We make small drives and control parts, and our customers build robot arms, crawlers and model vehicles that work outdoors. They need a digital metal-gear servo that moves a link to a commanded angle and holds it there, in the standard servo size. It must go into frames they already have. We will make 100,000 a year on our own lines, so tooling can be paid off over the volume, but the cost of each servo counts.

The servo sits between two mounting rails 40.5 mm apart, in a bay 22 mm wide. The output axis is 10 mm from mid-bay, towards the lead end. Screws lie on a 49.5 x 10 mm pattern. The output takes standard 25-tooth arms, 5.9 mm across the spline, held by an M3 screw; one arm comes with each servo. The 300 mm lead ends in a three-way socket for 0.64 mm square pins at 2.54 mm pitch.

| Need | Target or limit |
|---|---|
| Peak torque at 6.8 V | 3.38 N m |
| No-load speed at 6.8 V | 353 deg/s |
| Travel | 270 degrees |
| Continuous load | 4 kg hung at 24 mm radius |
| Supply | 4.8 to 6.8 V, 20 W at most |
| Play at the output | 1 degree at most |
| Dust and water | IP66 |
| Surroundings | up to 40 °C |
| Length over the rails | 60 mm at most |
| Depth below the rails' top face | 31 mm at most |
| Height above it, with arm and screw | 23 mm at most |
| Mass with arm and lead | 80 g at most |
| Works cost | 11 euros at most |

# The design

**3.38 N m from 20 W**

I take a link in the arm's 24 mm hole. At peak it pushes with 3.38 / 0.024 = 141 N. The hanging 4 kg needs 4 x 9.81 x 0.024 = 0.94 N m for as long as the user likes.

A brushless motor would run cooler, but it needs a three-phase driver and rotor sensing, which the cost aim doesn't allow. I take a three-pole brushed motor, 17 x 20 mm, of 2.85 mN m/A and 0.81 ohm, running at 22,000 rpm. I leave 5% of that for drag in the train, and the speed target then fixes the ratio: 20,900 x 6 / 353 is about 355.

At 6.8 V, 20 W allows 2.9 A. If the winding carried only that, the output would give 2.9 x 0.00285 x 355 x 0.72 = 2.1 N m, with 0.72 as my estimate of what greased teeth and pins pass. So an H-bridge pulses the motor at 62%. The winding then carries 4.7 A while the supply gives 2.9 A, and the output reaches 3.42 N m with the winding at 20 °C, which the current limit trims to 3.38.

That current makes 4.7² x 0.81 = 18 W of heat in the winding, so after 2 s of stall the controller falls back to the continuous torque. The hanging load needs about 1.3 A, or 1.4 W.

**Four meshes between the rails**

Four spur stages of 51/9, 49/11, 49/11 and 41/13 give 354.6. On five axes in a row their centres alone would take 9 + 9 + 9 + 10.8 = 37.8 mm, and the motor and last wheel would overrun the 40 mm body. I fold the train back on itself. Gears 1 and 3 share a 2 mm centre pin, and gear 2 turns on a 1.5 mm pin above the motor. The axes then span 19.8 mm.

The short pin can't pass through the motor pinion. A tower on the gear deck therefore arches over that pinion and holds the pin, and wheel 2 is shaped like a hat that covers the tower.

The last wheel is 16.8 mm across, in a gear room 17.6 mm wide at the seam, so strength has to come from face width and hard steel. I estimate flank pressures at stall of 2,260 MPa in the third mesh and 2,160 MPa in the fourth, against about 2,400 MPa for case-hardened 16MnCr5. The fourth mesh is 4.5 mm wide; at 3 mm it would see 2,160 x √1.5 = 2,650 MPa. The first mesh carries only 13.4 / 1.35 = 10 N, so I chose a brass pinion and an anodised 7075 wheel there. Their flank pressure and wear are still to be worked out; if the brass falls short, that pinion must be steel.

A pinion cut in one piece with its wheel would need room for the hob to run out, and there is no height for that. Pinions 1 to 3 are therefore hobbed from bar on their own. One end of each is turned down to stub teeth and pressed into a matching hole in its wheel. Pinions are shifted outward by half a module and wheels inward by the same, which keeps nine teeth from being undercut and leaves the centre distances nominal.

**Holding the output shaft**

The last mesh pushes with 3,380 / 8.2 / cos 20° = 440 N. One ball bearing, 6 x 12 x 3, sits in the top cover. A second one wholly below the teeth would lift the gear by 1.8 mm. Instead, a 6 x 13 x 3.5 bearing sits up inside the wheel's hub, leaving 1 mm of steel under the tooth roots, and rides on a hollow post of the deck.

The mesh sits 2.2 mm above the middle of the lower bearing, and the bearings are 9.05 mm apart, so they share the load as about 330 and 110 N. The post's root sees 330 x 1.75 / 19.5 = 30 MPa, and over 40 MPa with the link's push in its worst direction. The 0.15 mm fillet there roughly doubles that, and glass-filled nylon is much weaker warm and damp, so the post isn't shown to last. Its fatigue and creep must be worked out hot, and it may have to become a metal insert. Two pillars in the middle case support the deck on either side of the post.

The potentiometer hangs under the deck, and its shaft comes up through the post. A shaft fixed rigidly in the gear would take side load whenever the post bends. A sprung acetal coupling floats both ways and passes the angle without play. The 330-degree track covers the travel, and the controller sets the end points.

**A metal waist between two plastic covers**

An all-nylon case would keep the motor's heat in. An all-aluminium one would need its cavities milled or die cast, and would weigh about twice as much in the covers. I make only the middle 20 mm of aluminium. It is a 6063 extrusion, sawn, milled at both ends and anodised, with the motor glued into a bored seat 14 mm long. That asks for one constant section with the motor seat, pillars and screw ports all in it.

Covers and deck are moulded in PA6-GF30. At this volume the tools pay, provided that every shape draws along the output axis and needs no slides.

Four 2 x 32 mm screws run from the base through the middle case into the top cover, so the aluminium needs no threads. Each seam has a 0.7 mm silicone ring in a gland 0.52 mm deep, a squeeze of 26%. O-rings seal the shaft and each screw's shank, and a rubber grommet seals the lead.

The output gear is metal injection moulded, with its spline and coupling pocket. Its teeth are then hobbed, because a sintered blank scatters by more than their backlash, and its bearing seats are ground. The arm is milled from 6061, with a slit hub that two M2 screws close on the spline.

**Wiring, assembly and service**

The board lies under the motor and is soldered to its tags. Three thin wires run down to it from the potentiometer, with a loop long enough to lift the board.

The deck is fitted first with its bush, potentiometer, gear 1 and pins. It goes into the middle case from above, and the motor is pressed and glued in from below. Then come the output gear, gear 2, gear 3 and the top cover. The board with its lead, the bottom cover and the four screws close the case.

With the arm off, the same four screws open it for grease or for a new output gear, gear 2 or gear 3. Gear 1 stays behind, since its pin is pressed into the deck. The motor is glued, so it is replaced together with the middle case.

**Check against the brief**

- Peak torque: the motor gives 3.38 N m on paper, but only cold. At 40 °C its copper has 8% more resistance, so 20 W drives 4% less current and leaves 3.42 x 0.96 = 3.3 N m, a miss that grows as the winding heats. It needs a motor with more torque per watt. The teeth stay only about 6% under their estimated limit, so torque and teeth are both to be tested. Caged bearings would miss. With the link bolted on the arm's top face and pushing in the worst direction for each, they carry about 405 N above (141 x 19 / 9.05 + 110) and 485 N below (141 x 9.9 / 9.05 + 330), against static ratings of 295 and 440 N. A link in the arm's 20 mm hole pushes with 169 N and brings them to about 465 and 515 N. Both are therefore full-complement ball bearings of the same size, with 17 and 14 balls in place of 8. That brings the ratings to about 295 x 17 / 8 = 625 N and 440 x 14 / 8 = 770 N; they cost more. Dents must still be looked for in test.
- Besides the deck's post, the centre pin is a weak spot: the deck's bush holds it with about 230 N, 4.2 mm below gear 3, which on a 1.99 mm pin is about 1,250 MPa. It is a hardened dowel, and its life is to be tested.
- Speed: a motor running at 20,900 rpm would give 20,900 x 6 / 354.6 = 353 deg/s, with nothing in hand for drag in the train. Mine has 5% fewer turns of thicker wire and gives 22,000 x 6 / 354.6 = 372 deg/s before drag. Slowed to 353 deg/s, which is 115 rad/s less at the motor, it draws 115 x 0.00285 / 0.81 = 0.4 A more and so has 0.4 x 2.85 = 1.1 mN m for drag. I estimate 25 N mm for the shaft's O-ring, or 25 / (354.6 x 0.72) = 0.1 mN m at the motor. The drag of the greased gears is still to be measured, and if it takes more than the rest, the winding needs fewer turns still. It also draws more current, so speed and peak torque are both to be tested.
- Travel: met at 270 degrees. There is no mechanical stop, so a load can drive the arm past its end when the power is off, or when it overpowers the motor. In the 30 degrees without track it could then start the wrong way and crush a hand, so a 1 megohm resistor on the board pulls the open wiper's reading up to 3.3 V, which is out of range. The controller keeps the motor off once that reading has lasted 10 ms, longer than a bounce of the wiper, or if it is switched on with the arm more than 5 degrees outside its 270 degrees. This cut-out is to be tested.
- Continuous load: 0.94 N m brings the third mesh to 2,260 x √(0.94 / 3.38) = 1,190 MPa, against about 1,500 MPa for life. Motor temperature is to be tested, at 40 °C as well. There is no brake, so holding always draws current.
- Supply: 2.9 x 6.8 = 19.7 W, which is 1.5% inside the limit; whether the current limit holds that closely is to be tested. At 4.8 V the speed drops to about 250 deg/s.
- Play: estimated at 0.6 to 0.7 degrees, to be tested.
- IP66: to be tested.
- Room: met. The body is 40 x 20 mm in a bay of 40.5 x 22, 54.5 mm over the ears (limit 60) and 27.7 mm deep below the rails' top face (limit 31). Arm and screw head reach 20.8 mm above it (limit 23). The lead's rubber sleeve stands out 5.3 mm under the rail, so that end goes in first.
- Fit: met as drawn, with ear holes at 49.5 x 10 mm, the output 10 mm off centre, a 25-tooth, 5.9 mm spline tapped M3, and a 300 mm lead with a three-way 2.54 mm socket.
- Mass: 63 g estimated, to be weighed. The 17 g in hand covers some error.
- Cost: not costed, so the 11 euros are unproven until parts, tools and line time are priced, which must come before release. The brushed motor, the sawn extrusion, the covers and deck moulded without slides, and the bought pins serve it; the stronger bearings don't.

design.py (build123d, millimetres) builds the pieces and their assembly, and ends with product, the parts list, where each made piece names the folder of its shop programs. Its other words: bodies: what moves as one, the first standing still; joins: how the copies of a body hold; joints: a tree, each at 0 in the pose drawn; flexible: thin and springy; couples: gears, screws, belts and cables; cables: drawn only; order: each copy with the way it comes from, and how far; show: about six seconds of the product at work; beside: lies by the product; in_place: wound, tied or threaded where it sits; yearly: how many are made in a year; spec: the ratings, loads, sizes and flows of such a product; drives: what moves each axis; tools: tool points with their payload. Part 1 of 2:

FILE: design.py
"""Digital metal-gear servo, 30 kg cm, 4.8 to 6.8 V, 270 degrees, with its clamping horn and lead.

The case pieces share the servo's frame: origin in the middle of the base, X towards the lead, Z along the output shaft.
"""
from collections import namedtuple
from math import acos, atan, cos, degrees, pi, radians, sin, tan

from build123d import *


# ---- Case
CASE_L, CASE_W, CASE_H, CORNER_R = 40, 20, 40.4, 1.5
DRAFT = 0.6
WALL = 1.0
LOWER_SEAM, UPPER_SEAM = 7.7, 27.7              # the covers' rims seat on the middle case here
SCREW_X, SCREW_Y = 17.3, 7.3
SCREW_D, SCREW_L, SCREW_SEAT = 2, 32, 1.7
SCREW_FLANGE_D, SCREW_FLANGE_T, SCREW_THREAD_L = 4.4, 0.4, 8          # 8.6 mm2 of seat outside the O-ring, 17 MPa at 150 N
SCREW_CLEAR, SCREW_PILOT = 2.2, 1.6
SCREWS = [(sx * SCREW_X, sy * SCREW_Y) for sx in (1, -1) for sy in (1, -1)]
SPIGOT_L, SPIGOT_W, SPIGOT_R = 37.5, 17.5, 0.9  # outline of the deck and of the covers' spigots
SPIGOT_PLAY, REBATE_PLAY, LEAD_IN = 0.05, 0.1, 0.3                    # a side, nylon in nylon and in aluminium
ROOM_L, ROOM_W, ROOM_R = SPIGOT_L + 2 * REBATE_PLAY, SPIGOT_W + 2 * REBATE_PLAY, 1.05   # rebates of the middle case
# Each gasket is stretched round its cover's spigots and shut in behind a lip of the middle case. One milled depth squeezes it by 26%, and it fills 82% of its gland
GASKET_CORD, GASKET_DEPTH, GASKET_LIP = 0.7, 0.52, 0.35

# ---- Gear train: 51/9 x 49/11 x 49/11 x 41/13 = 354.6
# Flank pressure in meshes 2, 3 and 4 is 1430, 2260 and 2160 MPa at stall, and 820, 1290 and 1230 at the continuous torque;
# their case-hardened teeth bear 2400 at rest and 1500 for life. Teeth and pins together leave 0.6 to 0.7 degrees of backlash at the output.
Gear = namedtuple("Gear", "module teeth shift topped backlash", defaults=[0, 0.02])   # topped: taken off the tip diameter, for a land of 0.3 to 0.4 modules
SHIFT, PRESSURE_ANGLE = 0.5, 20
MOTOR_PINION, WHEEL_1 = Gear(0.3, 9, SHIFT, 0.08), Gear(0.3, 51, -SHIFT)
PINION_1, WHEEL_2 = Gear(0.3, 11, SHIFT, 0.08), Gear(0.3, 49, -SHIFT)
PINION_2, WHEEL_3 = Gear(0.3, 11, SHIFT, 0.08), Gear(0.3, 49, -SHIFT)
PINION_3, OUTPUT_WHEEL = Gear(0.4, 13, SHIFT, 0.06, 0.01), Gear(0.4, 41, -SHIFT, 0, 0.01)


def tip_d(gear):
    return round(gear.module * (gear.teeth + 2 + 2 * gear.shift) - gear.topped, 3)


def root_d(gear):
    return round(gear.module * (gear.teeth - 2.5 + 2 * gear.shift), 3)


def centres(pinion, wheel):
    return pinion.module * (pinion.teeth + wheel.teeth) / 2


OUTPUT_X = 10
CENTRE_X = round(OUTPUT_X - centres(PINION_3, OUTPUT_WHEEL), 3)
MOTOR_X = round(CENTRE_X - centres(MOTOR_PINION, WHEEL_1), 3)

# Heights and face widths of the train
END_PLAY, HEAD_ROOM = 0.05, 0.2                 # under each gear, and between the train and the top cover
WHEEL_1_Z, WHEEL_1_T = 25.9, 0.9
WHEEL_2_Z, WHEEL_2_T = 27.1, 1.5
WHEEL_3_Z, WHEEL_3_T = 33.7, 2.45               # its pinion stands proud of it as a thrust face, and keeps it off the upper bearing
OUTPUT_Z, OUTPUT_T = 28.9, 4.5
PINION_2_Z, PINION_3_Z, TRAIN_TOP = 30.7, 28.9, 36.3
THRUST_Z = TRAIN_TOP + HEAD_ROOM
PINION_1_L = PINION_3_Z - END_PLAY - WHEEL_1_Z
PINION_2_L = TRAIN_TOP - PINION_2_Z
PINION_3_L = TRAIN_TOP - PINION_3_Z
MOTOR_PINION_Z, MOTOR_PINION_L, MOTOR_PINION_BORE = 25.0, 2.1, 1.45     # drilled, for the knurled end of the motor's shaft
HAT_D, HAT_BORE, HAT_WEB, HAT_BEVEL = 10, 8.5, 2.2, 1.6
HAT_DEPTH = PINION_2_Z - WHEEL_2_Z
PRESS = 0.02                                    # interference across the stub teeth's tips
# A pinion's end is turned down to stub teeth, which are pressed into its wheel up to a shoulder: diameter, length, the wheel's drilled hole
Stub = namedtuple("Stub", "d length hole")
STUB_1, STUB_2, STUB_3 = Stub(3.7, WHEEL_1_T, 3.2), Stub(3.7, HAT_WEB, 3.2), Stub(5.6, TRAIN_TOP - WHEEL_3_Z, 4.8)
CENTRE_PIN_D, CENTRE_PIN_Z, CENTRE_PIN_L = 1.99, 23.6, 15               # 2 f7
SHORT_PIN_D, SHORT_PIN_Z, SHORT_PIN_L = 1.475, 28.3, 11                 # 1.5 d7
# The press closes each pinion's bore a little; after it, the gears have 0.02 of play on their pins.
BORE_1, BORE_2, BORE_3, BORE_LEAD = 2.02, 1.5, 2.02, 0.15
SHORT_SEAT_D = SHORT_PIN_D - 0.015              # all that the nylon bears; the top cover shuts the pin in
# The centre pin is pressed into the deck's bush, and the top cover's bush slides over it; both are knurled
Bush = namedtuple("Bush", "bore outside flange")
COVER_BUSH, DECK_BUSH = Bush(2, 4, 5), Bush(1.95, 5, 5.6)
BUSH_L, BUSH_FLANGE_T, BUSH_GRIP = 2.1, 0.3, 0.04

# ---- Output shaft
SPLINE_TEETH, SPLINE_D, SPLINE_ROOT = 25, 5.9, 5.3                   # standard 25-tooth servo spline, 5.9 across, tapped M3
SHAFT_TOP, SHAFT_END_D = 45.2, 5.4
# The shaft's O-ring stands 5.5 wide in its gland. The spline's bevel opens it, and a ramp of the same angle, on which the
# grooves run out, lifts it onto the journal
SEAL_LEAD, JOURNAL_TOP = 20, 40.9
SPLINE_L = SHAFT_TOP - JOURNAL_TOP
CENTRE_SCREW_L = 6
SHAFT_THREAD, SHAFT_THREAD_L, SHAFT_DRILL_L = 3, 7, 9                # depths
Bearing = namedtuple("Bearing", "bore outside width")
UPPER_BEARING, LOWER_BEARING = Bearing(6, 12, 3), Bearing(6, 13, 3.5)   # MR126 and 618/6, full-complement
UPPER_BEARING_Z, UPPER_SEAT_D = 36.5, UPPER_BEARING.outside - 0.08
LOWER_BEARING_Z, LOWER_SEAT_D = 27.2, LOWER_BEARING.outside - 0.01    # in a hub under the wheel
OUTPUT_HUB_D, COLLAR_D, COLLAR_TOP = 14.8, 6.4, UPPER_BEARING_Z - 0.1
RELIEF_STEP, RELIEF_H = 1.4, 0.2                                      # only the outer rings meet their seats' floors
SEAL_CORD, GLAND_D, GLAND_H, LIP_BORE = 1, 7.5, 1.3, 6.3

# ---- Potentiometer's coupling: its slot grips the flats, and four spring legs grip the output gear's pocket.
# It floats along the slot and across it, so it passes the angle without play, and under 1 N of side load
COUPLING_Z = LOWER_BEARING_Z + LOWER_BEARING.width + RELIEF_H
COUPLING_T, COUPLING_WALL, COUPLING_SPAN = 1.4, 0.8, 9.6
SLOT_L, SLOT_W = 3.5, 1.46
TOE_L, TOE_H, TOE_GRIP = 0.6, 0.25, 0.08        # each leg is bent by its grip: 1.1% strain, 1.5 N
COUPLING_L = SLOT_L + 2 * (COUPLING_WALL + TOE_H)
POCKET_L, POCKET_W, POCKET_H = COUPLING_L - 2 * TOE_GRIP, COUPLING_SPAN + 0.6, COUPLING_T + 0.1

# ---- Top cover
SHOULDER = [(-20, 37.2), (3.4, 40), (13.4, 40), (20, 36.3)]           # the side walls' upper edge
ROOF = [(-18.5, 36.7), (-16.3, CASE_H), (13.6, CASE_H), (19.3, 37.1)]
ROOF_W, ROOF_T, ROOF_R, RIDGE_R, BLEND = 18, 1.3, 1.2, 2.5, 0.3
BOSS_D, BOSS_TOP, BOSS_FOOT_D, BOSS_FOOT = 12.2, 41.5, 18.4, 37
LABEL_X, LABEL_L, LABEL_W, LABEL_DEPTH = -9.7, 10.6, 16, 0.2
DIMPLE_X, DIMPLE_D, DIMPLE_DEPTH = -6, 1.8, 0.4
GROOVE_X, GROOVE_W, GROOVE_R, GROOVE_DEPTH = -3.5, 1.1, 2.7, 0.3
EAR_SPAN, EAR_W, EAR_T, EAR_R = 54.5, 18.6, 3.2, 2.5
MOUNT_L, MOUNT_W, MOUNT_D, MOUNT_GAP = 49.5, 10, 4.5, 2.3            # standard servo mount, open towards the tips
RIB_T, RIB = 1.5, [(19.5, 33), (21.5, 33), (26, 31.4)]
COVER_BOSS_R, COVER_HOLE_TOP, GEAR_ROOM_R = 2, 34.6, 8.65
BEARING_BOSS_D, BUSH_BOSS_D, PIN_BOSS_D, WEB_T, WEB_Z = 14.6, 6.4, 4.4, 0.9, 37.3
APRON_X, APRON_L, APRON_T = -1.2, 15, 0.6                             # backs the gasket where the deck's rim is open

# ---- Gear deck
DECK_Z, DECK_FLOOR, DECK_T, DECK_TOP, DECK_RIM = 23.4, 25.55, 1.2, 28.6, 0.9
DECK_UNDER = DECK_FLOOR - DECK_T
TOWER_D, TOWER_NOSE, TOWER_CEILING, TOWER_BOSS_D = 8, 0.9, 27.3, 5.2
POST_D, POST_SHOULDER_D, POST_BORE, POST_FILLET = LOWER_BEARING.bore + 0.02, 7.4, 3.2, 0.15
PLATFORM_X, PLATFORM_TOP = CENTRE_X + tip_d(WHEEL_1) / 2 + 0.2, LOWER_BEARING_Z - 0.3     # the post's footing begins beyond wheel 1
SIDE_GAP = (-9, PLATFORM_X)                     # the rim is open here, and gear 1 slides in from the side
# The sprue stands under the platform and is cut off level with the potentiometer's bosses; its stub hangs free in the middle case's bay
SPRUE_X, SPRUE_Y, SPRUE_D, SPRUE_TAPER = 13.2, -6.6, 2.8, 1.5

# ---- Middle case
MIDDLE_BREAK = 0.1
MIDDLE_WALL, SEAT_WALL, PORT_D, PORT_WALL, PORT_SLIT = 1.5, 1.2, 2.3, 0.9, 1.6
LOWER_LEDGE = 9.3
PILLAR_W, PILLAR_T = 2.4, 1.2                                                    # under the deck, on each side of its post

# ---- Bottom cover
BASE_BEVEL_H, BASE_BEVEL_W, BASE_BLEND, RECESS_R = 1.6, 0.9, 0.6, 2.35
BASE_T, BASE_WALL, BASE_FILLET = 1.0, 2.05, 0.5
BASE_MOTOR_PLAY, MOTOR_GAP = 0.15, 7.2
PAD_R, PAD_TOP, POST_R = 3.1, 3.4, 1.9
SCREW_SEAL_CORD, SCREW_GLAND_D, SCREW_GLAND_H = 0.6, 2.9, 0.8         # the O-ring seals on the shank, 25% squeezed

# ---- Motor, potentiometer and board
MOTOR_D, MOTOR_L, MOTOR_SHAFT = 17, 20, 1.5
MOTOR_NOSE_D, MOTOR_NOSE_L, MOTOR_TAIL_D, MOTOR_TAIL_L = 6, 1.2, 4, 1
MOTOR_Z = DECK_Z - MOTOR_L
CAP_T, CAP_WELL_D, CAP_WELL_H = 1.8, 3.4, 0.8   # the motor's nylon end cap, with a well for the solder round each tag
SEAT_D, NOSE_SEAT_D = MOTOR_D + 0.1, MOTOR_NOSE_D - 0.02      # room for glue round the can; the nose is a light press, and centres the motor
PEG_X, PEG_D, PEG_L, PEG_HOLE = -5.5, 1.46, 1, 1.5            # the deck's peg clocks the motor, and with it the board
TAG_Y, TAG_W, TAG_T, TAG_L, TAG_HOLE = 5.5, 1.2, 0.3, 1.5, 1.4
POT_D, POT_H, POT_SHAFT, POT_FLATS, POT_EAR_T, POT_POCKET = 11, 4.5, 3, 1.5, 0.5, 2
POT_Z = DECK_UNDER - POT_H
POT_SCREW_R, POT_SCREW_D, POT_SCREW_L, POT_BOSS_D, POT_PILOT = 7.3, 1.7, 4, 3.4, 1.35
POT_EARS = (65, 225)                            # unevenly spaced, so that the track lies one way only
POT_SCREWS = [(POT_SCREW_R * cos(radians(angle)), POT_SCREW_R * sin(radians(angle))) for angle in POT_EARS]
POT_TAG_X, POT_TAG_PITCH, POT_TAG_L = -2.5, 2, 2
BOARD_L, BOARD_W, BOARD_T, BOARD_HOLE, WIRE_HOLE = 35.5, 15.5, 0.8, 4.6, 0.9
BOARD_Z = MOTOR_Z - BOARD_T
LEAD_PADS = [(13, side * 2.2) for side in (-1, 0, 1)]
POT_PADS = [(9.5 + side * POT_TAG_PITCH, 6.4) for side in (-1, 0, 1)]
MOTOR_PADS = [(MOTOR_X, side * TAG_Y) for side in (1, -1)]
AMPLIFIER_X, SHUNT_Y = 9.6, -5.22               # the shunt's amplifier is the tallest part under the board, and has a well in the cover's floor
WELL_W, WELL_DEPTH = 4, 0.15
# The board lies on six rests, held down by the motor's end cap and by the grommet's inner flange
BOARD_RESTS, REST_L = [(-2, 8.1), (-2, -8.1), (13, 8.1), (13, -8.1), (17.6, 2.2), (17.6, -2.2)], 2

# ---- Lead, grommet and plug
WIRE_D, POT_WIRE_D, LEAD_Z = 1.5, 0.8, 5.3
BIGHT = [(-2, 13.5), (2.5, 10.5)]               # (y, z) of the potentiometer's wires
GROMMET_W, GROMMET_H, GROMMET_FLANGE = 6.8, 2 * (LOWER_SEAM - LEAD_Z), 1.2
GROMMET_ROOT, GROMMET_TIP, GROMMET_L = (6.2, 3.6), (5.6, 2.7), 5.3
NOTCH_W, NOTCH_Z, NOTCH_LEAN = 6, 3.7, 4                              # its sides lean, since the mould's halves shut on each other there
GROMMET_SQUEEZE, WAY_D = 0.3, 1.3                                     # the ways seal on the cores and take a pull
PLUG_L, PLUG_W, PLUG_T, PLUG_PITCH = 14, 7.9, 2.6, 2.54              # standard JR servo plug, for 0.64 square pins
PLUG_COLLAR, PLUG_COLLAR_W, PLUG_KEY = 4.5, 8.2, 0.5
CONTACT_L, CONTACT_W, CONTACT_X = 11.5, 1.7, 1.7
TIE_TURNS, TIE_PITCH, TIE_T = 4, 1.35, 0.6

# ---- Horn
HORN_T, HUB_D, ARM_W, ARM_T, NECK_R = 6, 14.5, 6.4, 3.8, 5
HORN_HOLES, HORN_THREAD, HORN_PAD_W = (20, 24), 3, 5.6
HORN_RECESS_D, HORN_RECESS_H, HORN_BORE = 8.5, 1.2, 3.2
SLIT_W, SLIT_END, SLIT_END_D = 1, 9.2, 2.5
SOCKET_H, SOCKET_PLAY, CHIP_ROOM = 3.3, 0.1, 0.3                       # standard 25-tooth servo spline
SOCKET_PILOT, SOCKET_MOUTH = SPLINE_ROOT + SOCKET_PLAY - 0.02, 6.2
CLAMP_X, CLAMP_Z, CLAMP_SEAT, CLAMP_D, CLAMP_L, CLAMP_CLEAR, CLAMP_POCKET = 5, 2, 3, 2, 6, 2.2, 4.2
EDGE_BREAK = 0.2

BOTTOM = (Align.CENTER, Align.CENTER, Align.MIN)
TOP = (Align.CENTER, Align.CENTER, Align.MAX)


def level(z):
    return Plane.XY.offset(z)


def polar(r, angle):
    return (r * cos(radians(angle)), r * sin(radians(angle)))


def flank(gear, foot, tip, thin):
    """One involute flank between two diameters, as (radius, degrees from the tooth's middle)."""
    pressure = radians(PRESSURE_ANGLE)
    pitch_r = gear.module * gear.teeth / 2
    base_r = pitch_r * cos(pressure)
    half = (gear.module * (pi / 2 + 2 * gear.shift * tan(pressure)) - thin) / (2 * pitch_r) + tan(pressure) - pressure
    start = max(base_r, foot / 2)
    radii = [start + (tip / 2 - start) * share for share in (0, 0.25, 0.6, 1)]
    return [(r, degrees(half - tan(acos(base_r / r)) + acos(base_r / r))) for r in radii]


def teeth(gear):
    """The outline of a spur gear with rounded roots, a tooth on +X."""
    step = 360 / gear.teeth
    side = flank(gear, root_d(gear) + 0.6 * gear.module, tip_d(gear), gear.backlash)
    (foot_r, foot), (tip_r, land) = side[0], side[-1]
    with BuildLine() as tooth:
        for way in (1, -1):
            Spline([polar(r, way * angle) for r, angle in side])
        CenterArc((0, 0), tip_r, -land, 2 * land)
        ThreePointArc(polar(foot_r, foot), polar(root_d(gear) / 2, step / 2), polar(foot_r, step - foot))
    return Face(Wire([edge.rotate(Axis.Z, k * step) for k in range(gear.teeth) for edge in tooth.edges()]))


def all_round(side, count):
    """The corners of count straight-sided teeth, from one flank."""
    tooth = [(r, -angle) for r, angle in side] + side[::-1]
    return [polar(r, angle + k * 360 / count) for k in range(count) for r, angle in tooth]


def stub_socket(pinion, stub):
    """A wheel's seat for its pinion's stub teeth: tight on the tips, which centre and hold it, and size for size on the flanks, which drive it."""
    with BuildSketch() as socket:
        add(teeth(pinion))
        Circle(stub.hole / 2)
        Circle((stub.d - PRESS) / 2, mode=Mode.INTERSECT)
    return socket.sketch


def serration(play=0.0):
    """The 25-tooth spline: vee teeth with a small land at tip and root."""
    step = 360 / SPLINE_TEETH
    return all_round([((SPLINE_ROOT + play) / 2, 0.42 * step), ((SPLINE_D + play) / 2, 0.1 * step)], SPLINE_TEETH)


def side_view(edge, floor, sink=0.0, ridge=0.0):
    """The area under a line of (x, z) points, upright in the servo's middle plane; ridge rounds its last corner."""
    with BuildSketch(Plane.XZ) as view:
        Polygon((edge[0][0], floor), (edge[-1][0], floor), *[(x, z - sink) for x, z in reversed(edge)], align=None)
        if ridge:
            fillet(view.vertices().group_by(Axis.X)[-2], ridge)
    return view.sketch


def corner_posts(radius, length, width, corner):
    """Four round screw posts, each run out into its corner of a rounded rectangle."""
    with BuildSketch() as posts:
        with Locations(*[(x + 2 * x / abs(x), y + 2 * y / abs(y)) for x, y in SCREWS]):
            RectangleRounded(2 * radius + 4, 2 * radius + 4, radius)
        RectangleRounded(length, width, corner, mode=Mode.INTERSECT)
    return posts.sketch


def make_cover_room():
    """The gear room under the top cover's roof, before its bosses go in."""
    with BuildPart() as room:
        with BuildSketch(level(UPPER_SEAM)):
            RectangleRounded(SPIGOT_L + 2 * SPIGOT_PLAY, SPIGOT_W + 2 * SPIGOT_PLAY, SPIGOT_R + SPIGOT_PLAY)
        extrude(amount=CASE_H - UPPER_SEAM, taper=DRAFT)
        extrude(side_view(SHOULDER, UPPER_SEAM, WALL + 0.1), amount=CASE_W, both=True, mode=Mode.INTERSECT)
        vault = [(ROOF[0][0] + ROOF_T, ROOF[0][1] - ROOF_T / 2), (ROOF[1][0] + ROOF_T / 2, CASE_H - ROOF_T), (OUTPUT_X, CASE_H - ROOF_T)]
        extrude(side_view(vault, UPPER_SEAM + 1), amount=ROOF_W / 2 - WALL - 0.1, both=True)
    return room.part


def make_top_cover():
    with BuildPart() as roof:
        with BuildSketch(level(ROOF[0][1] - 1)):
            with Locations(((ROOF[0][0] + ROOF[-1][0]) / 2 - 1, 0)):
                RectangleRounded(ROOF[-1][0] - ROOF[0][0] + 2, ROOF_W + 0.1, 1)
        extrude(amount=6, taper=DRAFT)
        extrude(side_view(ROOF, UPPER_SEAM, ridge=RIDGE_R), amount=CASE_W, both=True, mode=Mode.INTERSECT)
        fillet(roof.edges().filter_by(lambda e: e.center().X < ROOF[1][0] - 0.5 and abs(e.center().Y) > 1), ROOF_R)
    with BuildPart() as ears:
        with BuildSketch(level(UPPER_SEAM)):
            RectangleRounded(EAR_SPAN, EAR_W, EAR_R)
        extrude(amount=EAR_T, taper=DRAFT)
        fillet(ears.edges().group_by(Axis.Z)[-1], BLEND)
    with BuildSketch() as bosses:
        add(corner_posts(COVER_BOSS_R, CASE_L, CASE_W, CORNER_R))
        with Locations((OUTPUT_X, 0)):
            Circle(GEAR_ROOM_R, mode=Mode.SUBTRACT)
    # The screw bosses and two aprons run on below the rim as spigots with a lead-in, and carry the gasket
    with BuildPart() as spigots:
        with BuildSketch(level(UPPER_SEAM)):
            RectangleRounded(SPIGOT_L, SPIGOT_W, SPIGOT_R)
        extrude(amount=PLATFORM_TOP - UPPER_SEAM, taper=DRAFT)
        chamfer(spigots.edges().group_by(Axis.Z)[0], EDGE_BREAK)
        with BuildSketch(level(UPPER_SEAM)):
            add(bosses.sketch)
            with Locations((APRON_X, 0)):
                with GridLocations(0, SPIGOT_W, 1, 2):
                    Rectangle(APRON_L, 2 * APRON_T)
        extrude(amount=PLATFORM_TOP - UPPER_SEAM, taper=DRAFT, mode=Mode.INTERSECT)
    with BuildPart() as cover:
        # Walls with a blended shoulder, raised roof and shaft boss
        with BuildSketch(level(UPPER_SEAM)):
            RectangleRounded(CASE_L, CASE_W, CORNER_R)
        extrude(amount=CASE_H - UPPER_SEAM, taper=DRAFT)
        extrude(side_view(SHOULDER, UPPER_SEAM, ridge=RIDGE_R), amount=CASE_W, both=True, mode=Mode.INTERSECT)
        fillet(cover.edges().filter_by(lambda e: e.center().Z > SHOULDER[-1][1] - 1 and (abs(e.center().Y) > 1 or abs(e.center().X) > CASE_L / 2 - 1)), BLEND)
        add(roof.part)
        with Locations((OUTPUT_X, 0, BOSS_FOOT)):
            Cone(BOSS_FOOT_D / 2, BOSS_D / 2, BOSS_TOP - BOSS_FOOT, align=BOTTOM)
        # Ears with their ribs and open holes
        add(ears.part)
        rib = extrude(side_view(RIB, UPPER_SEAM + 1), amount=RIB_T / 2, both=True)
        mirror(rib, Plane.YZ)
        with BuildSketch(level(UPPER_SEAM + EAR_T)):
            with GridLocations(MOUNT_L, MOUNT_W, 2, 2):
                Circle(MOUNT_D / 2 + EAR_T * tan(radians(DRAFT)))
            with GridLocations(EAR_SPAN, MOUNT_W, 2, 2):
                Rectangle(MOUNT_D, MOUNT_GAP)
        extrude(amount=-EAR_T, taper=DRAFT, mode=Mode.SUBTRACT)
        # Label recess, dimple and groove in the roof
        with BuildSketch(level(CASE_H)):
            with Locations((LABEL_X, 0)):
                RectangleRounded(LABEL_L, LABEL_W, 0.5)
        extrude(amount=-LABEL_DEPTH, mode=Mode.SUBTRACT)
        with Locations((DIMPLE_X, 0, CASE_H)):
            Cylinder(DIMPLE_D / 2, DIMPLE_DEPTH, align=TOP, mode=Mode.SUBTRACT)
        with BuildSketch(level(CASE_H)):
            with Locations((GROOVE_X, 0)):
                Circle(GROOVE_R + GROOVE_W)
                Rectangle(GROOVE_W, CASE_W, align=(Align.MIN, Align.CENTER))
                Circle(GROOVE_R, mode=Mode.SUBTRACT)
                Rectangle(CASE_W, CASE_W, align=(Align.MAX, Align.CENTER), mode=Mode.SUBTRACT)
        extrude(amount=-GROOVE_DEPTH, mode=Mode.SUBTRACT)
        # Gear room with screw bosses, bearing boss, pin bosses and webs
        room = make_cover_room()
        with BuildPart(mode=Mode.SUBTRACT):
            add(room)
            extrude(level(UPPER_SEAM) * bosses.sketch, amount=CASE_H - UPPER_SEAM, taper=-DRAFT, mode=Mode.SUBTRACT)
            for x, d, z in ((OUTPUT_X, BEARING_BOSS_D, UPPER_BEARING_Z), (CENTRE_X, BUSH_BOSS_D, THRUST_Z + BUSH_FLANGE_T), (MOTOR_X, PIN_BOSS_D, THRUST_Z)):
                with Locations((x, 0, z)):
                    Cylinder(d / 2, CASE_H - z, align=BOTTOM, mode=Mode.SUBTRACT)
            with BuildSketch(level(WEB_Z)):
                Rectangle(CASE_L, WEB_T)
                with Locations((OUTPUT_X, 0), (CENTRE_X, 0), (MOTOR_X, 0)):
                    Rectangle(WEB_T, CASE_W)
            extrude(amount=CASE_H - WEB_Z, mode=Mode.SUBTRACT)
            with BuildSketch(level(UPPER_SEAM)):
                with Locations((APRON_X, 0)):
                    with GridLocations(0, SPIGOT_W, 1, 2):
                        Rectangle(APRON_L, 2 * APRON_T)
            extrude(amount=CASE_H - UPPER_SEAM, taper=-DRAFT, mode=Mode.SUBTRACT)
        add(spigots.part)
        # Seats of bearing, seal, bush and pin, and the screws' pilot holes
        with Locations((OUTPUT_X, 0, UPPER_BEARING_Z)):
            Cylinder(UPPER_SEAT_D / 2, UPPER_BEARING.width, align=BOTTOM, mode=Mode.SUBTRACT)
            Cone(UPPER_BEARING.outside / 2 + LEAD_IN, UPPER_SEAT_D / 2, LEAD_IN, align=BOTTOM, mode=Mode.SUBTRACT)
            Cylinder((UPPER_BEARING.outside - RELIEF_STEP) / 2, UPPER_BEARING.width + RELIEF_H, align=BOTTOM, mode=Mode.SUBTRACT)
            Cylinder(GLAND_D / 2, UPPER_BEARING.width + GLAND_H, align=BOTTOM, mode=Mode.SUBTRACT)
            Cylinder(LIP_BORE / 2, BOSS_TOP - UPPER_BEARING_Z, align=BOTTOM, mode=Mode.SUBTRACT)
        with Locations((CENTRE_X, 0, THRUST_Z + BUSH_FLANGE_T)):
            Cylinder((COVER_BUSH.outside - BUSH_GRIP) / 2, BUSH_L + 0.1, align=BOTTOM, mode=Mode.SUBTRACT)
        with Locations((MOTOR_X, 0, THRUST_Z)):
            Cylinder(SHORT_PIN_D / 2, SHORT_PIN_Z + SHORT_PIN_L + 0.1 - THRUST_Z, align=BOTTOM, mode=Mode.SUBTRACT)
            Cone(SHORT_PIN_D / 2 + EDGE_BREAK, SHORT_PIN_D / 2, EDGE_BREAK, align=BOTTOM, mode=Mode.SUBTRACT)
        with Locations(*[(x, y, PLATFORM_TOP) for x, y in SCREWS]):
            Cylinder(SCREW_PILOT / 2, COVER_HOLE_TOP - PLATFORM_TOP, align=BOTTOM, mode=Mode.SUBTRACT)
    return cover.part


def middle_section(seat=SEAT_D):
    """The extruded profile: a round motor seat, a bay for the potentiometer with two pillars, and four open screw ports."""
    with BuildSketch() as voids:
        RectangleRounded(CASE_L - 2 * MIDDLE_WALL, CASE_W - 2 * MIDDLE_WALL, 0.5)
        with Locations((MOTOR_X, 0)):
            Circle(SEAT_D / 2 + SEAT_WALL, mode=Mode.SUBTRACT)
            Rectangle(CASE_L, CASE_W, align=(Align.MAX, Align.CENTER), mode=Mode.SUBTRACT)
        add(corner_posts(PORT_D / 2 + PORT_WALL, CASE_L, CASE_W, CORNER_R), mode=Mode.SUBTRACT)
        fillet(voids.vertices().filter_by(lambda v: v.X < OUTPUT_X), 0.6)
        with Locations((OUTPUT_X, 0)):
            with GridLocations(0, CASE_W - 2 * MIDDLE_WALL, 1, 2):
                RectangleRounded(PILLAR_W, 2 * PILLAR_T, 0.5, mode=Mode.SUBTRACT)
        with Locations((MOTOR_X, 0)):
            Circle(seat / 2)
        for x, y in SCREWS:
            with Locations(Location((x, y), (0, 0, 1), 180 + 45 * x / abs(x) * y / abs(y) if x > 0 else -45 * y / abs(y))):
                Circle(PORT_D / 2)
                Rectangle(3, PORT_SLIT, align=(Align.MIN, Align.CENTER))
    with BuildSketch() as section:
        RectangleRounded(CASE_L, CASE_W, CORNER_R)
        add(voids.sketch, mode=Mode.SUBTRACT)
    return section.sketch


def make_middle_case():
    with BuildPart() as case:
        extrude(level(LOWER_SEAM) * middle_section(), amount=UPPER_SEAM - LOWER_SEAM, dir=(0, 0, 1))
        chamfer([edge for face in case.faces().filter_by(Plane.XY) for edge in face.outer_wire().edges()], MIDDLE_BREAK)
        # At each end a gland for the gasket, and a rebate for the deck or the bottom cover's spigot
        for seam, ledge, way in ((UPPER_SEAM, DECK_Z, -1), (LOWER_SEAM, LOWER_LEDGE, 1)):
            with BuildSketch(level(seam)):
                RectangleRounded(CASE_L - 2 * GASKET_LIP, CASE_W - 2 * GASKET_LIP, CORNER_R - GASKET_LIP)
            extrude(amount=way * GASKET_DEPTH, mode=Mode.SUBTRACT)
            with BuildSketch(level(seam)):
                RectangleRounded(ROOM_L, ROOM_W, ROOM_R)
            extrude(amount=ledge - seam, mode=Mode.SUBTRACT)
    return case.part


def make_bottom_cover():
    lean = tan(radians(DRAFT)) * (LOWER_SEAM - BASE_BEVEL_H)
    with BuildPart() as spigot:
        with BuildSketch(level(LOWER_SEAM)):
            RectangleRounded(SPIGOT_L, SPIGOT_W, SPIGOT_R)
        extrude(amount=LOWER_LEDGE - LOWER_SEAM)
        chamfer(spigot.edges().group_by(Axis.Z)[-1], LEAD_IN)
        # It stops short of the motor, which backs the gasket there, and its corners are open beside the screws' mouths
        with BuildSketch(level(LOWER_SEAM)):
            with Locations((MOTOR_X, 0)):
                Rectangle(MOTOR_GAP, CASE_W)
                Rectangle(CASE_L / 2, MOTOR_GAP)
        extrude(amount=LOWER_LEDGE - LOWER_SEAM, mode=Mode.SUBTRACT)
        extrude(level(LOWER_SEAM + GASKET_CORD) * corner_posts(SCREW_CLEAR / 2 + EDGE_BREAK, CASE_L, CASE_W, CORNER_R), amount=LOWER_LEDGE - LOWER_SEAM, mode=Mode.SUBTRACT)
    with BuildPart() as cover:
        with BuildSketch(level(LOWER_SEAM)):
            RectangleRounded(CASE_L, CASE_W, CORNER_R)
        extrude(amount=BASE_BEVEL_H - LOWER_SEAM, taper=DRAFT)
        with BuildSketch(level(BASE_BEVEL_H)):
            RectangleRounded(CASE_L - 2 * lean, CASE_W - 2 * lean, CORNER_R - lean)
        extrude(amount=-BASE_BEVEL_H, taper=degrees(atan(BASE_BEVEL_W / BASE_BEVEL_H)))
        fillet(cover.edges().group_by(Axis.Z)[0], BASE_BLEND)
        add(spigot.part)
        # Hollow, with room for the motor, a pad and a post in each corner, and the board's rests
        with BuildPart(mode=Mode.SUBTRACT) as room:
            with BuildSketch(level(LOWER_LEDGE)):
                RectangleRounded(CASE_L - 2 * BASE_WALL, CASE_W - 2 * BASE_WALL, ROOM_R)
            extrude(amount=BASE_T - LOWER_LEDGE, taper=DRAFT)
            fillet(room.edges().group_by(Axis.Z)[0], BASE_FILLET)
            extrude(corner_posts(PAD_R, CASE_L, CASE_W, CORNER_R), amount=PAD_TOP, mode=Mode.SUBTRACT)
            extrude(level(LOWER_LEDGE) * corner_posts(POST_R, CASE_L, CASE_W, CORNER_R), amount=PAD_TOP - LOWER_LEDGE, taper=-DRAFT, mode=Mode.SUBTRACT)
            with BuildSketch(level(MOTOR_Z - LEAD_IN)):
                with Locations((MOTOR_X, 0)):
                    Circle(MOTOR_D / 2 + BASE_MOTOR_PLAY)
            extrude(amount=LOWER_LEDGE - MOTOR_Z + LEAD_IN, taper=-DRAFT)
            with BuildSketch():
                for x, y in BOARD_RESTS:
                    with Locations((x, y)):
                        Rectangle(WALL, REST_L, rotation=0 if abs(y) > BOARD_W / 2 else 90)
            extrude(amount=BOARD_Z, mode=Mode.SUBTRACT)
        # Well under the shunt's amplifier
        with BuildSketch(level(BASE_T)):
            with Locations((AMPLIFIER_X, SHUNT_Y)):
                RectangleRounded(WELL_W, WELL_W, BASE_FILLET)
        extrude(amount=-WELL_DEPTH, mode=Mode.SUBTRACT)
        # Open corner recesses, seal glands and holes for the case screws
        extrude(corner_posts(RECESS_R, CASE_L + 2, CASE_W + 2, CORNER_R), amount=SCREW_SEAT, mode=Mode.SUBTRACT)
        with Locations(*[(x, y, SCREW_SEAT) for x, y in SCREWS]):
            Cylinder(SCREW_GLAND_D / 2, SCREW_GLAND_H, align=BOTTOM, mode=Mode.SUBTRACT)
            Cylinder(SCREW_CLEAR / 2, LOWER_LEDGE - SCREW_SEAT, align=BOTTOM, mode=Mode.SUBTRACT)
        # Notch for the grommet
        with BuildSketch(level(LOWER_LEDGE)):
            with Locations((CASE_L / 2 - BASE_WALL / 2, 0)):
                Rectangle(3 * BASE_WALL, NOTCH_W)
        extrude(amount=NOTCH_Z - LOWER_LEDGE, taper=NOTCH_LEAN, mode=Mode.SUBTRACT)
    return cover.part


def make_deck():
    """Carries the gear train above and the potentiometer below."""
    with BuildPart() as post:
        with Locations((OUTPUT_X, 0, PLATFORM_TOP)):
            Cylinder(POST_SHOULDER_D / 2, LOWER_BEARING_Z - PLATFORM_TOP, align=BOTTOM)
            Cylinder(POST_D / 2, LOWER_BEARING_Z + LOWER_BEARING.width - PLATFORM_TOP, align=BOTTOM)
        rings = post.edges().filter_by(GeomType.CIRCLE).group_by(SortBy.RADIUS)[0].sort_by(Axis.Z)
        fillet(rings[0], POST_FILLET)
        chamfer(post.edges().group_by(Axis.Z)[-1], LEAD_IN)
        split(bisect_by=Plane.YZ.offset(PLATFORM_X))
    with BuildPart() as deck:
        # Floor with a skirt below it and a rim above it, each with a lead-in, and posts in the corners for the case screws
        with BuildSketch(level(DECK_Z)):
            RectangleRounded(SPIGOT_L, SPIGOT_W, SPIGOT_R)
        extrude(amount=DECK_TOP - DECK_Z)
        chamfer(deck.edges().filter_by(Plane.XY), LEAD_IN)
        with BuildSketch(mode=Mode.PRIVATE) as bay:
            Rectangle(SPIGOT_L - 2 * DECK_RIM, SPIGOT_W - 2 * DECK_RIM)
            add(corner_posts(POST_R, CASE_L, CASE_W, CORNER_R), mode=Mode.SUBTRACT)
        extrude(level(DECK_TOP) * bay.sketch, amount=DECK_FLOOR - DECK_TOP, taper=DRAFT, mode=Mode.SUBTRACT)
        extrude(level(DECK_Z) * bay.sketch, amount=DECK_UNDER - DECK_Z, mode=Mode.SUBTRACT)
        with BuildSketch(level(DECK_FLOOR)):
            with Locations((sum(SIDE_GAP) / 2, 0)):
                Rectangle(SIDE_GAP[1] - SIDE_GAP[0], CASE_W)
        extrude(amount=DECK_TOP - DECK_FLOOR, mode=Mode.SUBTRACT)
        # Pads for the motor and the bush, and the motor's peg
        with BuildSketch(level(DECK_Z)):
            with Locations((MOTOR_X, 0)):
                Circle(TOWER_D / 2)
                Rectangle(SPIGOT_L / 2 + MOTOR_X - DECK_RIM / 2, PEG_D + WALL, align=(Align.MAX, Align.CENTER))
            with Locations((CENTRE_X, 0)):
                Circle(DECK_BUSH.outside / 2 + DECK_T)
                Rectangle(WEB_T, SPIGOT_W - DECK_RIM)
            with Locations((OUTPUT_X, 0)):
                Rectangle(PILLAR_W, SPIGOT_W - DECK_RIM)
        extrude(amount=DECK_UNDER - DECK_Z)
        with Locations((MOTOR_X + PEG_X, 0, DECK_Z)):
            Cylinder(PEG_D / 2, PEG_L, align=TOP)
        chamfer(deck.edges().group_by(Axis.Z)[0], LEAD_IN)
        # Tower over the motor pinion, open towards gear 1, with the short pin's seat on top
        with BuildSketch(level(DECK_FLOOR)):
            with Locations((MOTOR_X, 0)):
                Circle(TOWER_D / 2)
            with Locations((MOTOR_X + TOWER_NOSE, 0)):
                Rectangle(TOWER_D, TOWER_D, align=(Align.MIN, Align.CENTER), mode=Mode.SUBTRACT)
        extrude(amount=TOWER_CEILING + WALL - DECK_FLOOR)
        with Locations((MOTOR_X, 0, DECK_Z)):
            Cylinder(NOSE_SEAT_D / 2, DECK_FLOOR - DECK_Z, align=BOTTOM, mode=Mode.SUBTRACT)
            Cone(NOSE_SEAT_D / 2 + LEAD_IN, NOSE_SEAT_D / 2, LEAD_IN, align=BOTTOM, mode=Mode.SUBTRACT)
        with Locations((MOTOR_X, 0, DECK_FLOOR)):
            Cone(NOSE_SEAT_D / 2, MOTOR_NOSE_D / 2 - 0.1, TOWER_CEILING - DECK_FLOOR, align=BOTTOM, mode=Mode.SUBTRACT)
        with BuildSketch(level(TOWER_CEILING)):
            with Locations((MOTOR_X, 0)):
                Circle(TOWER_BOSS_D / 2)
        extrude(amount=PINION_2_Z - END_PLAY - TOWER_CEILING, taper=DRAFT)
        # Platform from rim to rim, and on it the lower bearing's post, with a flat towards wheel 1
        with BuildSketch(level(DECK_FLOOR)):
            with Locations((PLATFORM_X, 0)):
                Rectangle(SPIGOT_L / 2 - PLATFORM_X - DECK_RIM / 2, SPIGOT_W - DECK_RIM, align=(Align.MIN, Align.CENTER))
        extrude(amount=PLATFORM_TOP - DECK_FLOOR)
        add(post.part)
        # Pocket and screw bosses for the potentiometer
        with BuildSketch(level(DECK_UNDER)):
            with Locations((OUTPUT_X, 0)):
                Circle(POT_D / 2 + WALL)
        extrude(amount=-POT_POCKET)
        with BuildSketch(level(DECK_UNDER)):
            with Locations(*[(OUTPUT_X + x, y) for x, y in POT_SCREWS]):
                Circle(POT_BOSS_D / 2)
        extrude(amount=POT_EAR_T - POT_H, taper=DRAFT)
        with Locations((OUTPUT_X, 0, DECK_UNDER)):
            Cylinder(POT_D / 2 + SPIGOT_PLAY, POT_POCKET, align=TOP, mode=Mode.SUBTRACT)
            Cone(POST_BORE / 2 + 0.1, POST_BORE / 2, LOWER_BEARING_Z + LOWER_BEARING.width - DECK_UNDER, align=BOTTOM, mode=Mode.SUBTRACT)
        with Locations((OUTPUT_X, 0, DECK_UNDER - POT_POCKET)):
            Cone(POT_D / 2 + LEAD_IN, POT_D / 2, LEAD_IN, align=BOTTOM, mode=Mode.SUBTRACT)
        with Locations(*[(OUTPUT_X + x, y, POT_Z + POT_EAR_T) for x, y in POT_SCREWS]):
            Cylinder(POT_PILOT / 2, POT_SCREW_L + 0.2, align=BOTTOM, mode=Mode.SUBTRACT)
        # Stub of the sprue
        with BuildSketch(level(DECK_UNDER)):
            with Locations((SPRUE_X, SPRUE_Y)):
                Circle(SPRUE_D / 2)
        extrude(amount=POT_EAR_T - POT_H, taper=SPRUE_TAPER)
        # Seats of the bush and the short pin
        with Locations((CENTRE_X, 0, DECK_FLOOR)):
            Cylinder((DECK_BUSH.outside - BUSH_GRIP) / 2, DECK_FLOOR - DECK_Z, align=TOP, mode=Mode.SUBTRACT)
        with Locations((MOTOR_X, 0, SHORT_PIN_Z)):
            Cylinder(SHORT_SEAT_D / 2, SHORT_PIN_L, align=BOTTOM, mode=Mode.SUBTRACT)
        # Corners: open for the case screws, and stepped down for the top cover's spigots, which clamp the deck
        for z, radius in ((DECK_Z, PORT_D / 2), (PLATFORM_TOP, COVER_BOSS_R + REBATE_PLAY)):
            extrude(level(z) * corner_posts(radius, CASE_L, CASE_W, CORNER_R), amount=DECK_TOP - z, mode=Mode.SUBTRACT)
    return deck.part


def grommet_bore():
    """Three round ways for the ribbon's cores, upright on the YZ plane."""
    with BuildSketch(Plane.YZ) as bore:
        with GridLocations(WIRE_D, 0, 3, 1):
            Circle(WAY_D / 2)
        Rectangle(2 * WIRE_D, WAY_D / 2)
    return bore.sketch


def make_grommet():
    """Origin on the lead's axis, in the case's end face."""
    neck_h = LOWER_SEAM - NOTCH_Z + GROMMET_SQUEEZE
    neck_w = NOTCH_W - 2 * (LOWER_LEDGE - LOWER_SEAM) * tan(radians(NOTCH_LEAN)) + GROMMET_SQUEEZE
    with BuildPart() as grommet:
        # A flange on each side of the wall, and a neck that fills the notch; the inner flange presses on the board
        with BuildSketch(Plane.YZ):
            Rectangle(GROMMET_W, GROMMET_H)
        extrude(amount=GROMMET_FLANGE)
        with BuildSketch(Plane.YZ.offset(-BASE_WALL - END_PLAY)):
            with Locations((0, GROMMET_H / 2)):
                Rectangle(GROMMET_W, LOWER_SEAM - MOTOR_Z + GROMMET_SQUEEZE / 2, align=(Align.CENTER, Align.MAX))
        extrude(amount=-GROMMET_FLANGE)
        with BuildSketch(Plane.YZ):
            with Locations((0, (GROMMET_H - neck_h) / 2)):
                Trapezoid(neck_w, neck_h, 90 - NOTCH_LEAN, rotation=180)
        extrude(amount=-BASE_WALL - END_PLAY)
        # Tapered sleeve
        for x, size in ((GROMMET_FLANGE, GROMMET_ROOT), (GROMMET_L, GROMMET_TIP)):
            with BuildSketch(Plane.YZ.offset(x)):
                RectangleRounded(*size, 0.4)
        loft()
        extrude(grommet_bore(), amount=GROMMET_L, both=True, mode=Mode.SUBTRACT)
    return grommet.part


def spline(taper=0.0):
    """The shaft's splined end with its bevel, in the output gear's frame."""
    top = SHAFT_TOP - LOWER_BEARING_Z
    with BuildPart() as end:
        with BuildSketch(level(top - SPLINE_L)):
            Polygon(*serration(), align=None)
        extrude(amount=SPLINE_L, taper=taper)
        with Locations((0, 0, top)):
            Cone(SHAFT_END_D / 2 + SPLINE_L * tan(radians(SEAL_LEAD)), SHAFT_END_D / 2, SPLINE_L, align=TOP, mode=Mode.INTERSECT)
    return end.part


def seal_ramp(journal=UPPER_BEARING.bore):
    """The cone from the journal down into the spline's roots, in the output gear's frame."""
    foot, run = SPLINE_ROOT - EDGE_BREAK, 1 / (2 * tan(radians(SEAL_LEAD)))
    with BuildPart() as ramp:
        with Locations((0, 0, JOURNAL_TOP - LOWER_BEARING_Z - (journal - UPPER_BEARING.bore) * run)):
            Cone(journal / 2, foot / 2, (journal - foot) * run, align=BOTTOM)
    return ramp.part


def gear_hollow(seat=LOWER_SEAT_D):
    """Under the output gear: the lower bearing's seat, a relief for its inner ring, and the coupling's pocket."""
    with BuildPart() as hollow:
        Cylinder(seat / 2, LOWER_BEARING.width, align=BOTTOM)
        Cone(LOWER_SEAT_D / 2 + LEAD_IN, seat / 2, LEAD_IN + (LOWER_SEAT_D - seat) / 2, align=BOTTOM)
        Cylinder((LOWER_BEARING.outside - RELIEF_STEP) / 2, LOWER_BEARING.width + RELIEF_H, align=BOTTOM)
        with BuildSketch(level(COUPLING_Z - LOWER_BEARING_Z)):
            RectangleRounded(POCKET_L, POCKET_W, LEAD_IN)
        extrude(amount=POCKET_H)
    return hollow.part


def make_output_gear():
    """Origin under the hub."""
    top = SHAFT_TOP - LOWER_BEARING_Z
    with BuildPart() as gear:
        extrude(level(OUTPUT_Z - LOWER_BEARING_Z) * teeth(OUTPUT_WHEEL), amount=OUTPUT_T, dir=(0, 0, 1))
        Cylinder(OUTPUT_HUB_D / 2, OUTPUT_Z - LOWER_BEARING_Z, align=BOTTOM)
        Cylinder(COLLAR_D / 2, COLLAR_TOP - LOWER_BEARING_Z, align=BOTTOM)
        Cylinder(UPPER_BEARING.bore / 2, JOURNAL_TOP - LOWER_BEARING_Z, align=BOTTOM)
        add(seal_ramp())
        add(spline())
        add(gear_hollow(), mode=Mode.SUBTRACT)
        # Tapped hole for the centre screw
        with Locations((0, 0, top)):
            Cylinder(SHAFT_THREAD / 2, SHAFT_THREAD_L, align=TOP, mode=Mode.SUBTRACT)
            Cylinder((SHAFT_THREAD - 0.5) / 2, SHAFT_DRILL_L, align=TOP, mode=Mode.SUBTRACT)
    return gear.part


def make_coupling():
    """A slotted frame whose end walls run out into four spring legs, each with a toe."""
    with BuildPart() as coupling:
        with BuildSketch():
            Rectangle(SLOT_L + 2 * COUPLING_WALL, SLOT_W + 2 * COUPLING_WALL)
            with GridLocations(SLOT_L + COUPLING_WALL, 0, 2, 1):
                Rectangle(COUPLING_WALL, COUPLING_SPAN)
        extrude(amount=COUPLING_T)
        # The toes' tops lead into the pocket, and the slot's mouth finds the flats
        for y in (COUPLING_SPAN / 2, TOE_L - COUPLING_SPAN / 2):
            with BuildSketch(Plane.XZ.offset(-y)):
                x = COUPLING_L / 2 - TOE_H
                Polygon((x, 0), (x + TOE_H, 0), (x + TOE_H, COUPLING_T - LEAD_IN), (x, COUPLING_T), align=None)
                mirror(about=Plane.YZ)
            extrude(amount=TOE_L)
        with BuildSketch():
            Rectangle(SLOT_L, SLOT_W)
        extrude(amount=COUPLING_T, mode=Mode.SUBTRACT)
        chamfer(coupling.faces().sort_by(Axis.Z)[0].inner_wires()[0].edges(), LEAD_IN)
    return coupling.part


def pinion_profile(gear, length, stub):
    """The turned blank as (diameter, z): a lead-in, the stub, and a square shoulder up to the tips."""
    return [(stub.d - 2 * EDGE_BREAK, 0), (stub.d, EDGE_BREAK), (stub.d, stub.length), (tip_d(gear), stub.length), (tip_d(gear), length)]


def pinion(gear, length, stub, bore):
    """A pinion with its stub teeth at z = 0."""
    with BuildPart() as part:
        extrude(teeth(gear), amount=length, dir=(0, 0, 1))
        with BuildSketch(Plane.XZ):
            rim = [(d / 2, z) for d, z in pinion_profile(gear, length, stub)[:-2]]
            Polygon(*rim, (stub.d / 2 + 1, stub.length), (stub.d / 2 + 1, 0), align=None)
        revolve(mode=Mode.SUBTRACT)
        Hole(bore / 2)
        Cone(bore / 2 + BORE_LEAD, bore / 2, BORE_LEAD, align=BOTTOM, mode=Mode.SUBTRACT)
    return part.part


def make_motor_pinion():
    """Pressed on the motor's shaft."""
    with BuildPart() as part:
        extrude(teeth(MOTOR_PINION), amount=MOTOR_PINION_L, dir=(0, 0, 1))
        Hole(MOTOR_PINION_BORE / 2)
        Cone(MOTOR_PINION_BORE / 2 + BORE_LEAD, MOTOR_PINION_BORE / 2, BORE_LEAD, align=BOTTOM, mode=Mode.SUBTRACT)
    return part.part


def make_pinion_1():
    return pinion(PINION_1, PINION_1_L, STUB_1, BORE_1)


def make_pinion_2():
    return pinion(PINION_2, PINION_2_L, STUB_2, BORE_2)


def make_pinion_3():
    return pinion(PINION_3, PINION_3_L, STUB_3, BORE_3)


def flat_wheel(gear, thickness, pinion, stub):
    """A plain wheel with a broached seat for its pinion, which enters by the countersink at z = 0."""
    with BuildPart() as wheel:
        extrude(teeth(gear), amount=thickness, dir=(0, 0, 1))
        extrude(stub_socket(pinion, stub), amount=thickness, mode=Mode.SUBTRACT)
        Cone(stub.d / 2, stub.hole / 2 - 0.1, (stub.d - stub.hole) / 2 + 0.1, align=BOTTOM, mode=Mode.SUBTRACT)
    return wheel.part


def make_wheel_1():
    return flat_wheel(WHEEL_1, WHEEL_1_T, PINION_1, STUB_1)


def make_wheel_3():
    return flat_wheel(WHEEL_3, WHEEL_3_T, PINION_3, STUB_3)


def make_wheel_2():
    """Shaped like a hat, to cover the deck's tower."""
    with BuildPart() as wheel:
        Cylinder(HAT_D / 2, HAT_DEPTH + HAT_WEB, align=BOTTOM)
        chamfer(wheel.edges().sort_by(Axis.Z)[-1], HAT_BEVEL)
        extrude(teeth(WHEEL_2), amount=WHEEL_2_T, dir=(0, 0, 1))
        Cylinder(HAT_BORE / 2, HAT_DEPTH, align=BOTTOM, mode=Mode.SUBTRACT)
        extrude(level(HAT_DEPTH) * stub_socket(PINION_2, STUB_2), amount=HAT_WEB, mode=Mode.SUBTRACT)
        with Locations((0, 0, HAT_DEPTH + HAT_WEB)):
            Cone(STUB_2.hole / 2 - 0.1, STUB_2.d / 2, (STUB_2.d - STUB_2.hole) / 2 + 0.1, align=TOP, mode=Mode.SUBTRACT)
    return wheel.part


def flanged_bush(size):
    """A brass bush for the centre pin, its thrust face at z = 0."""
    with BuildPart() as bush:
        Cylinder(size.flange / 2, BUSH_FLANGE_T, align=BOTTOM)
        Cylinder(size.outside / 2, BUSH_FLANGE_T + BUSH_L, align=BOTTOM)
        chamfer(bush.edges().sort_by(Axis.Z)[-1], LEAD_IN)
        Hole(size.bore / 2)
        Cone(size.bore / 2 + EDGE_BREAK, size.bore / 2, EDGE_BREAK, align=BOTTOM, mode=Mode.SUBTRACT)
    return bush.part

def make_bush():
    return flanged_bush(COVER_BUSH)


def make_deck_bush():
    return flanged_bush(DECK_BUSH)


def horn_outline():
    with BuildSketch() as outline:
        Circle(HUB_D / 2)
        SlotCenterPoint((HORN_HOLES[1] / 2, 0), (HORN_HOLES[1], 0), ARM_W)
        fillet(outline.vertices().filter_by(lambda v: 0 < v.X < HUB_D / 2 and abs(v.Y) > 1), NECK_R)
    return outline.sketch


def clamp_plane(way):
    """The seat of a clamp screw's head: the front one (way = 1) faces -Y, the rear one +Y."""
    return Plane((way * CLAMP_X, -way * CLAMP_SEAT, CLAMP_Z), x_dir=(way, 0, 0), z_dir=(0, -way, 0))


def make_horn():
    """Origin under the hub; the arm points along +X."""
    with BuildPart() as horn:
        extrude(level(HORN_T - ARM_T) * horn_outline(), amount=ARM_T)
        chamfer(horn.edges().group_by(Axis.Z)[-1], EDGE_BREAK)
        with BuildSketch():
            Circle(HUB_D / 2)
            SlotCenterPoint((sum(HORN_HOLES) / 2, 0), (HORN_HOLES[1], 0), HORN_PAD_W)
        extrude(amount=HORN_T - ARM_T)
        # Spline socket with a lead-in and room for the broach's chips, and the centre screw's hole and recess
        with BuildSketch():
            Polygon(*serration(SOCKET_PLAY), align=None)
        extrude(amount=SOCKET_H - CHIP_ROOM, mode=Mode.SUBTRACT)
        Cylinder(SOCKET_PILOT / 2, SOCKET_H, align=BOTTOM, mode=Mode.SUBTRACT)
        Cone(SOCKET_MOUTH / 2, 0, SOCKET_MOUTH / 2, align=BOTTOM, mode=Mode.SUBTRACT)
        with Locations((0, 0, HORN_T)):
            CounterBoreHole(HORN_BORE / 2, HORN_RECESS_D / 2, HORN_RECESS_H)
            Cone(HORN_RECESS_D / 2, HORN_RECESS_D / 2 + EDGE_BREAK, EDGE_BREAK, align=TOP, mode=Mode.SUBTRACT)
        # Countersunk tapped holes for the linkage
        with Locations(*[(x, 0, HORN_T) for x in HORN_HOLES]):
            CounterSinkHole(HORN_THREAD / 2, HORN_THREAD / 2 + EDGE_BREAK, counter_sink_angle=90)
        # Slit, ending in a relief hole
        with BuildSketch():
            with Locations((SLIT_END, 0)):
                Circle(SLIT_END_D / 2)
                Rectangle(SLIT_END + HUB_D, SLIT_W, align=(Align.MAX, Align.CENTER))
        extrude(amount=HORN_T, mode=Mode.SUBTRACT)
        # Two clamp screws from opposite sides: head pocket, clearance up to the slit, thread beyond it
        for way in (1, -1):
            with BuildSketch(clamp_plane(way)):
                SlotCenterPoint((0, -CLAMP_Z), (0, 0), CLAMP_POCKET)
            extrude(amount=HUB_D / 2, mode=Mode.SUBTRACT)
            with Locations(clamp_plane(way)):
                Cylinder(CLAMP_CLEAR / 2, CLAMP_SEAT, align=TOP, mode=Mode.SUBTRACT)
                Cylinder(CLAMP_D / 2, HUB_D, align=TOP, mode=Mode.SUBTRACT)
    return horn.part


def board_outline():
    """Notched to clear the cover's screw pads, with a hole for the motor's rear bearing."""
    with BuildSketch() as outline:
        Rectangle(BOARD_L, BOARD_W)
        add(corner_posts(PAD_R + 0.2, CASE_L, CASE_W, CORNER_R), mode=Mode.SUBTRACT)
        with Locations((MOTOR_X, 0)):
            Circle(BOARD_HOLE / 2, mode=Mode.SUBTRACT)
    return outline.sketch


def make_board():
    """The bare control board."""
    with BuildPart() as board:
        extrude(board_outline(), amount=BOARD_T)
        with Locations(*MOTOR_PADS):
            Hole(TAG_HOLE / 2)
        with Locations(*LEAD_PADS, *POT_PADS):
            Hole(WIRE_HOLE / 2)
    return board.part


# ---- Bought parts

def make_motor_can():
    """With its rear bearing and tags, and a locating hole in its front face; origin at the motor's rear face."""
    with BuildPart() as can:
        with Locations((0, 0, CAP_T)):
            Cylinder(MOTOR_D / 2, MOTOR_L - CAP_T, align=BOTTOM)
        fillet(can.edges().sort_by(Axis.Z)[-1], 0.8)
        with Locations((0, 0, CAP_T)):
            Cylinder(MOTOR_NOSE_D / 2, MOTOR_L + MOTOR_NOSE_L - CAP_T, align=BOTTOM)
            Cylinder(MOTOR_TAIL_D / 2, CAP_T + MOTOR_TAIL_L, align=TOP)
            with GridLocations(0, 2 * TAG_Y, 1, 2):
                Box(TAG_W, TAG_T, CAP_T + TAG_L, align=TOP)
        Cylinder(MOTOR_SHAFT / 2 + 0.02, MOTOR_L + MOTOR_NOSE_L, align=BOTTOM, mode=Mode.SUBTRACT)
        with Locations((0, 0, 4.9)):
            Cylinder(6.2, 12.2, align=BOTTOM, mode=Mode.SUBTRACT)
        with Locations((PEG_X, 0, MOTOR_L)):
            Cylinder(PEG_HOLE / 2, PEG_L + 0.5, align=TOP, mode=Mode.SUBTRACT)
    return can.part


def make_motor_cap():
    """The motor's brush holder, which keeps the steel can off the board."""
    with BuildPart() as cap:
        Cylinder(MOTOR_D / 2, CAP_T, align=BOTTOM)
        Hole(MOTOR_TAIL_D / 2)
        with GridLocations(0, 2 * TAG_Y, 1, 2):
            Cylinder(CAP_WELL_D / 2, CAP_WELL_H, align=BOTTOM, mode=Mode.SUBTRACT)
            Box(TAG_W, TAG_T, CAP_T, align=BOTTOM, mode=Mode.SUBTRACT)
    return cap.part


def make_motor_rotor():
    """Shaft and three-pole armature."""
    with BuildPart() as rotor:
        with Locations((0, 0, 5)):
            Cylinder(6, 12, align=BOTTOM)
            with PolarLocations(6, 3):
                Box(4, 1.2, 12, align=BOTTOM, mode=Mode.SUBTRACT)
        with Locations((0, 0, 0.1)):
            Cylinder(MOTOR_SHAFT / 2, MOTOR_PINION_Z + MOTOR_PINION_L - MOTOR_Z - 0.1, align=BOTTOM)
    return rotor.part


def make_pot_body():
    """Origin at the rear face; two mounting ears and three tags."""
    with BuildPart() as body:
        Cylinder(POT_D / 2, POT_H, align=BOTTOM)
        with BuildSketch():
            for ear in POT_SCREWS:
                SlotCenterPoint((ear[0] / 2, ear[1] / 2), ear, POT_BOSS_D)
            with Locations(*POT_SCREWS):
                Circle(POT_SCREW_D / 2 + 0.05, mode=Mode.SUBTRACT)
        extrude(amount=POT_EAR_T)
        with Locations((POT_TAG_X, 0)):
            with GridLocations(0, POT_TAG_PITCH, 1, 3):
                Box(0.3, 1, POT_TAG_L, align=TOP)
        with Locations((0, 0, 1.5)):
            Cylinder(4.2, 1.6, align=BOTTOM, mode=Mode.SUBTRACT)
            Cylinder(POT_SHAFT / 2 + 0.02, POT_H, align=BOTTOM, mode=Mode.SUBTRACT)
    return body.part


def make_pot_shaft():
    """Wiper disc and shaft with two flats and a chamfered tip."""
    shoulder = LOWER_BEARING_Z + LOWER_BEARING.width - POT_Z
    with BuildPart() as shaft:
        with Locations((0, 0, 1.55)):
            Cylinder(4, 1.5, align=BOTTOM)
            Cylinder(POT_SHAFT / 2, shoulder - 1.55, align=BOTTOM)
        with BuildSketch(level(shoulder)):
            Circle(POT_SHAFT / 2)
            Rectangle(POT_SHAFT, POT_FLATS, mode=Mode.INTERSECT)
        extrude(amount=RELIEF_H + COUPLING_T)
        chamfer(shaft.edges().group_by(Axis.Z)[-1], EDGE_BREAK)
    return shaft.part


def make_inner_ring(bearing):
    with BuildPart() as ring:
        Cylinder(bearing.bore / 2 + 0.85, bearing.width, align=BOTTOM)
        Hole(bearing.bore / 2)
        chamfer(ring.edges().filter_by(GeomType.CIRCLE).group_by(SortBy.RADIUS)[0], 0.15)
    return ring.part


def make_outer_ring(bearing):
    """With the balls as one ring, set back from the faces"""
    with BuildPart() as ring:
        Cylinder(bearing.outside / 2, bearing.width, align=BOTTOM)
        chamfer(ring.edges().filter_by(GeomType.CIRCLE), 0.15)
        with Locations((0, 0, 0), (0, 0, bearing.width)):
            Cylinder(bearing.outside / 2 - 0.85, 0.6, mode=Mode.SUBTRACT)
        Hole(bearing.bore / 2 + 0.88)
    return ring.part


def make_pin(d, length):
    with BuildPart() as pin:
        Cylinder(d / 2, length, align=BOTTOM)
        chamfer(pin.edges().filter_by(GeomType.CIRCLE), EDGE_BREAK)
    return pin.part


def make_o_ring(bore, cord):
    with BuildPart() as ring:
        Torus((bore + cord) / 2, cord / 2)
    return ring.part


def make_gasket():
    """An O-ring as it lies stretched on its cover."""
    with BuildPart() as gasket:
        with BuildSketch(mode=Mode.PRIVATE) as outline:
            RectangleRounded(SPIGOT_L + GASKET_CORD, SPIGOT_W + GASKET_CORD, SPIGOT_R + GASKET_CORD / 2)
        with BuildSketch(Plane.YZ):
            with Locations(((SPIGOT_W + GASKET_CORD) / 2, 0)):
                Circle(GASKET_CORD / 2)
        sweep(path=outline.wire())
    return gasket.part
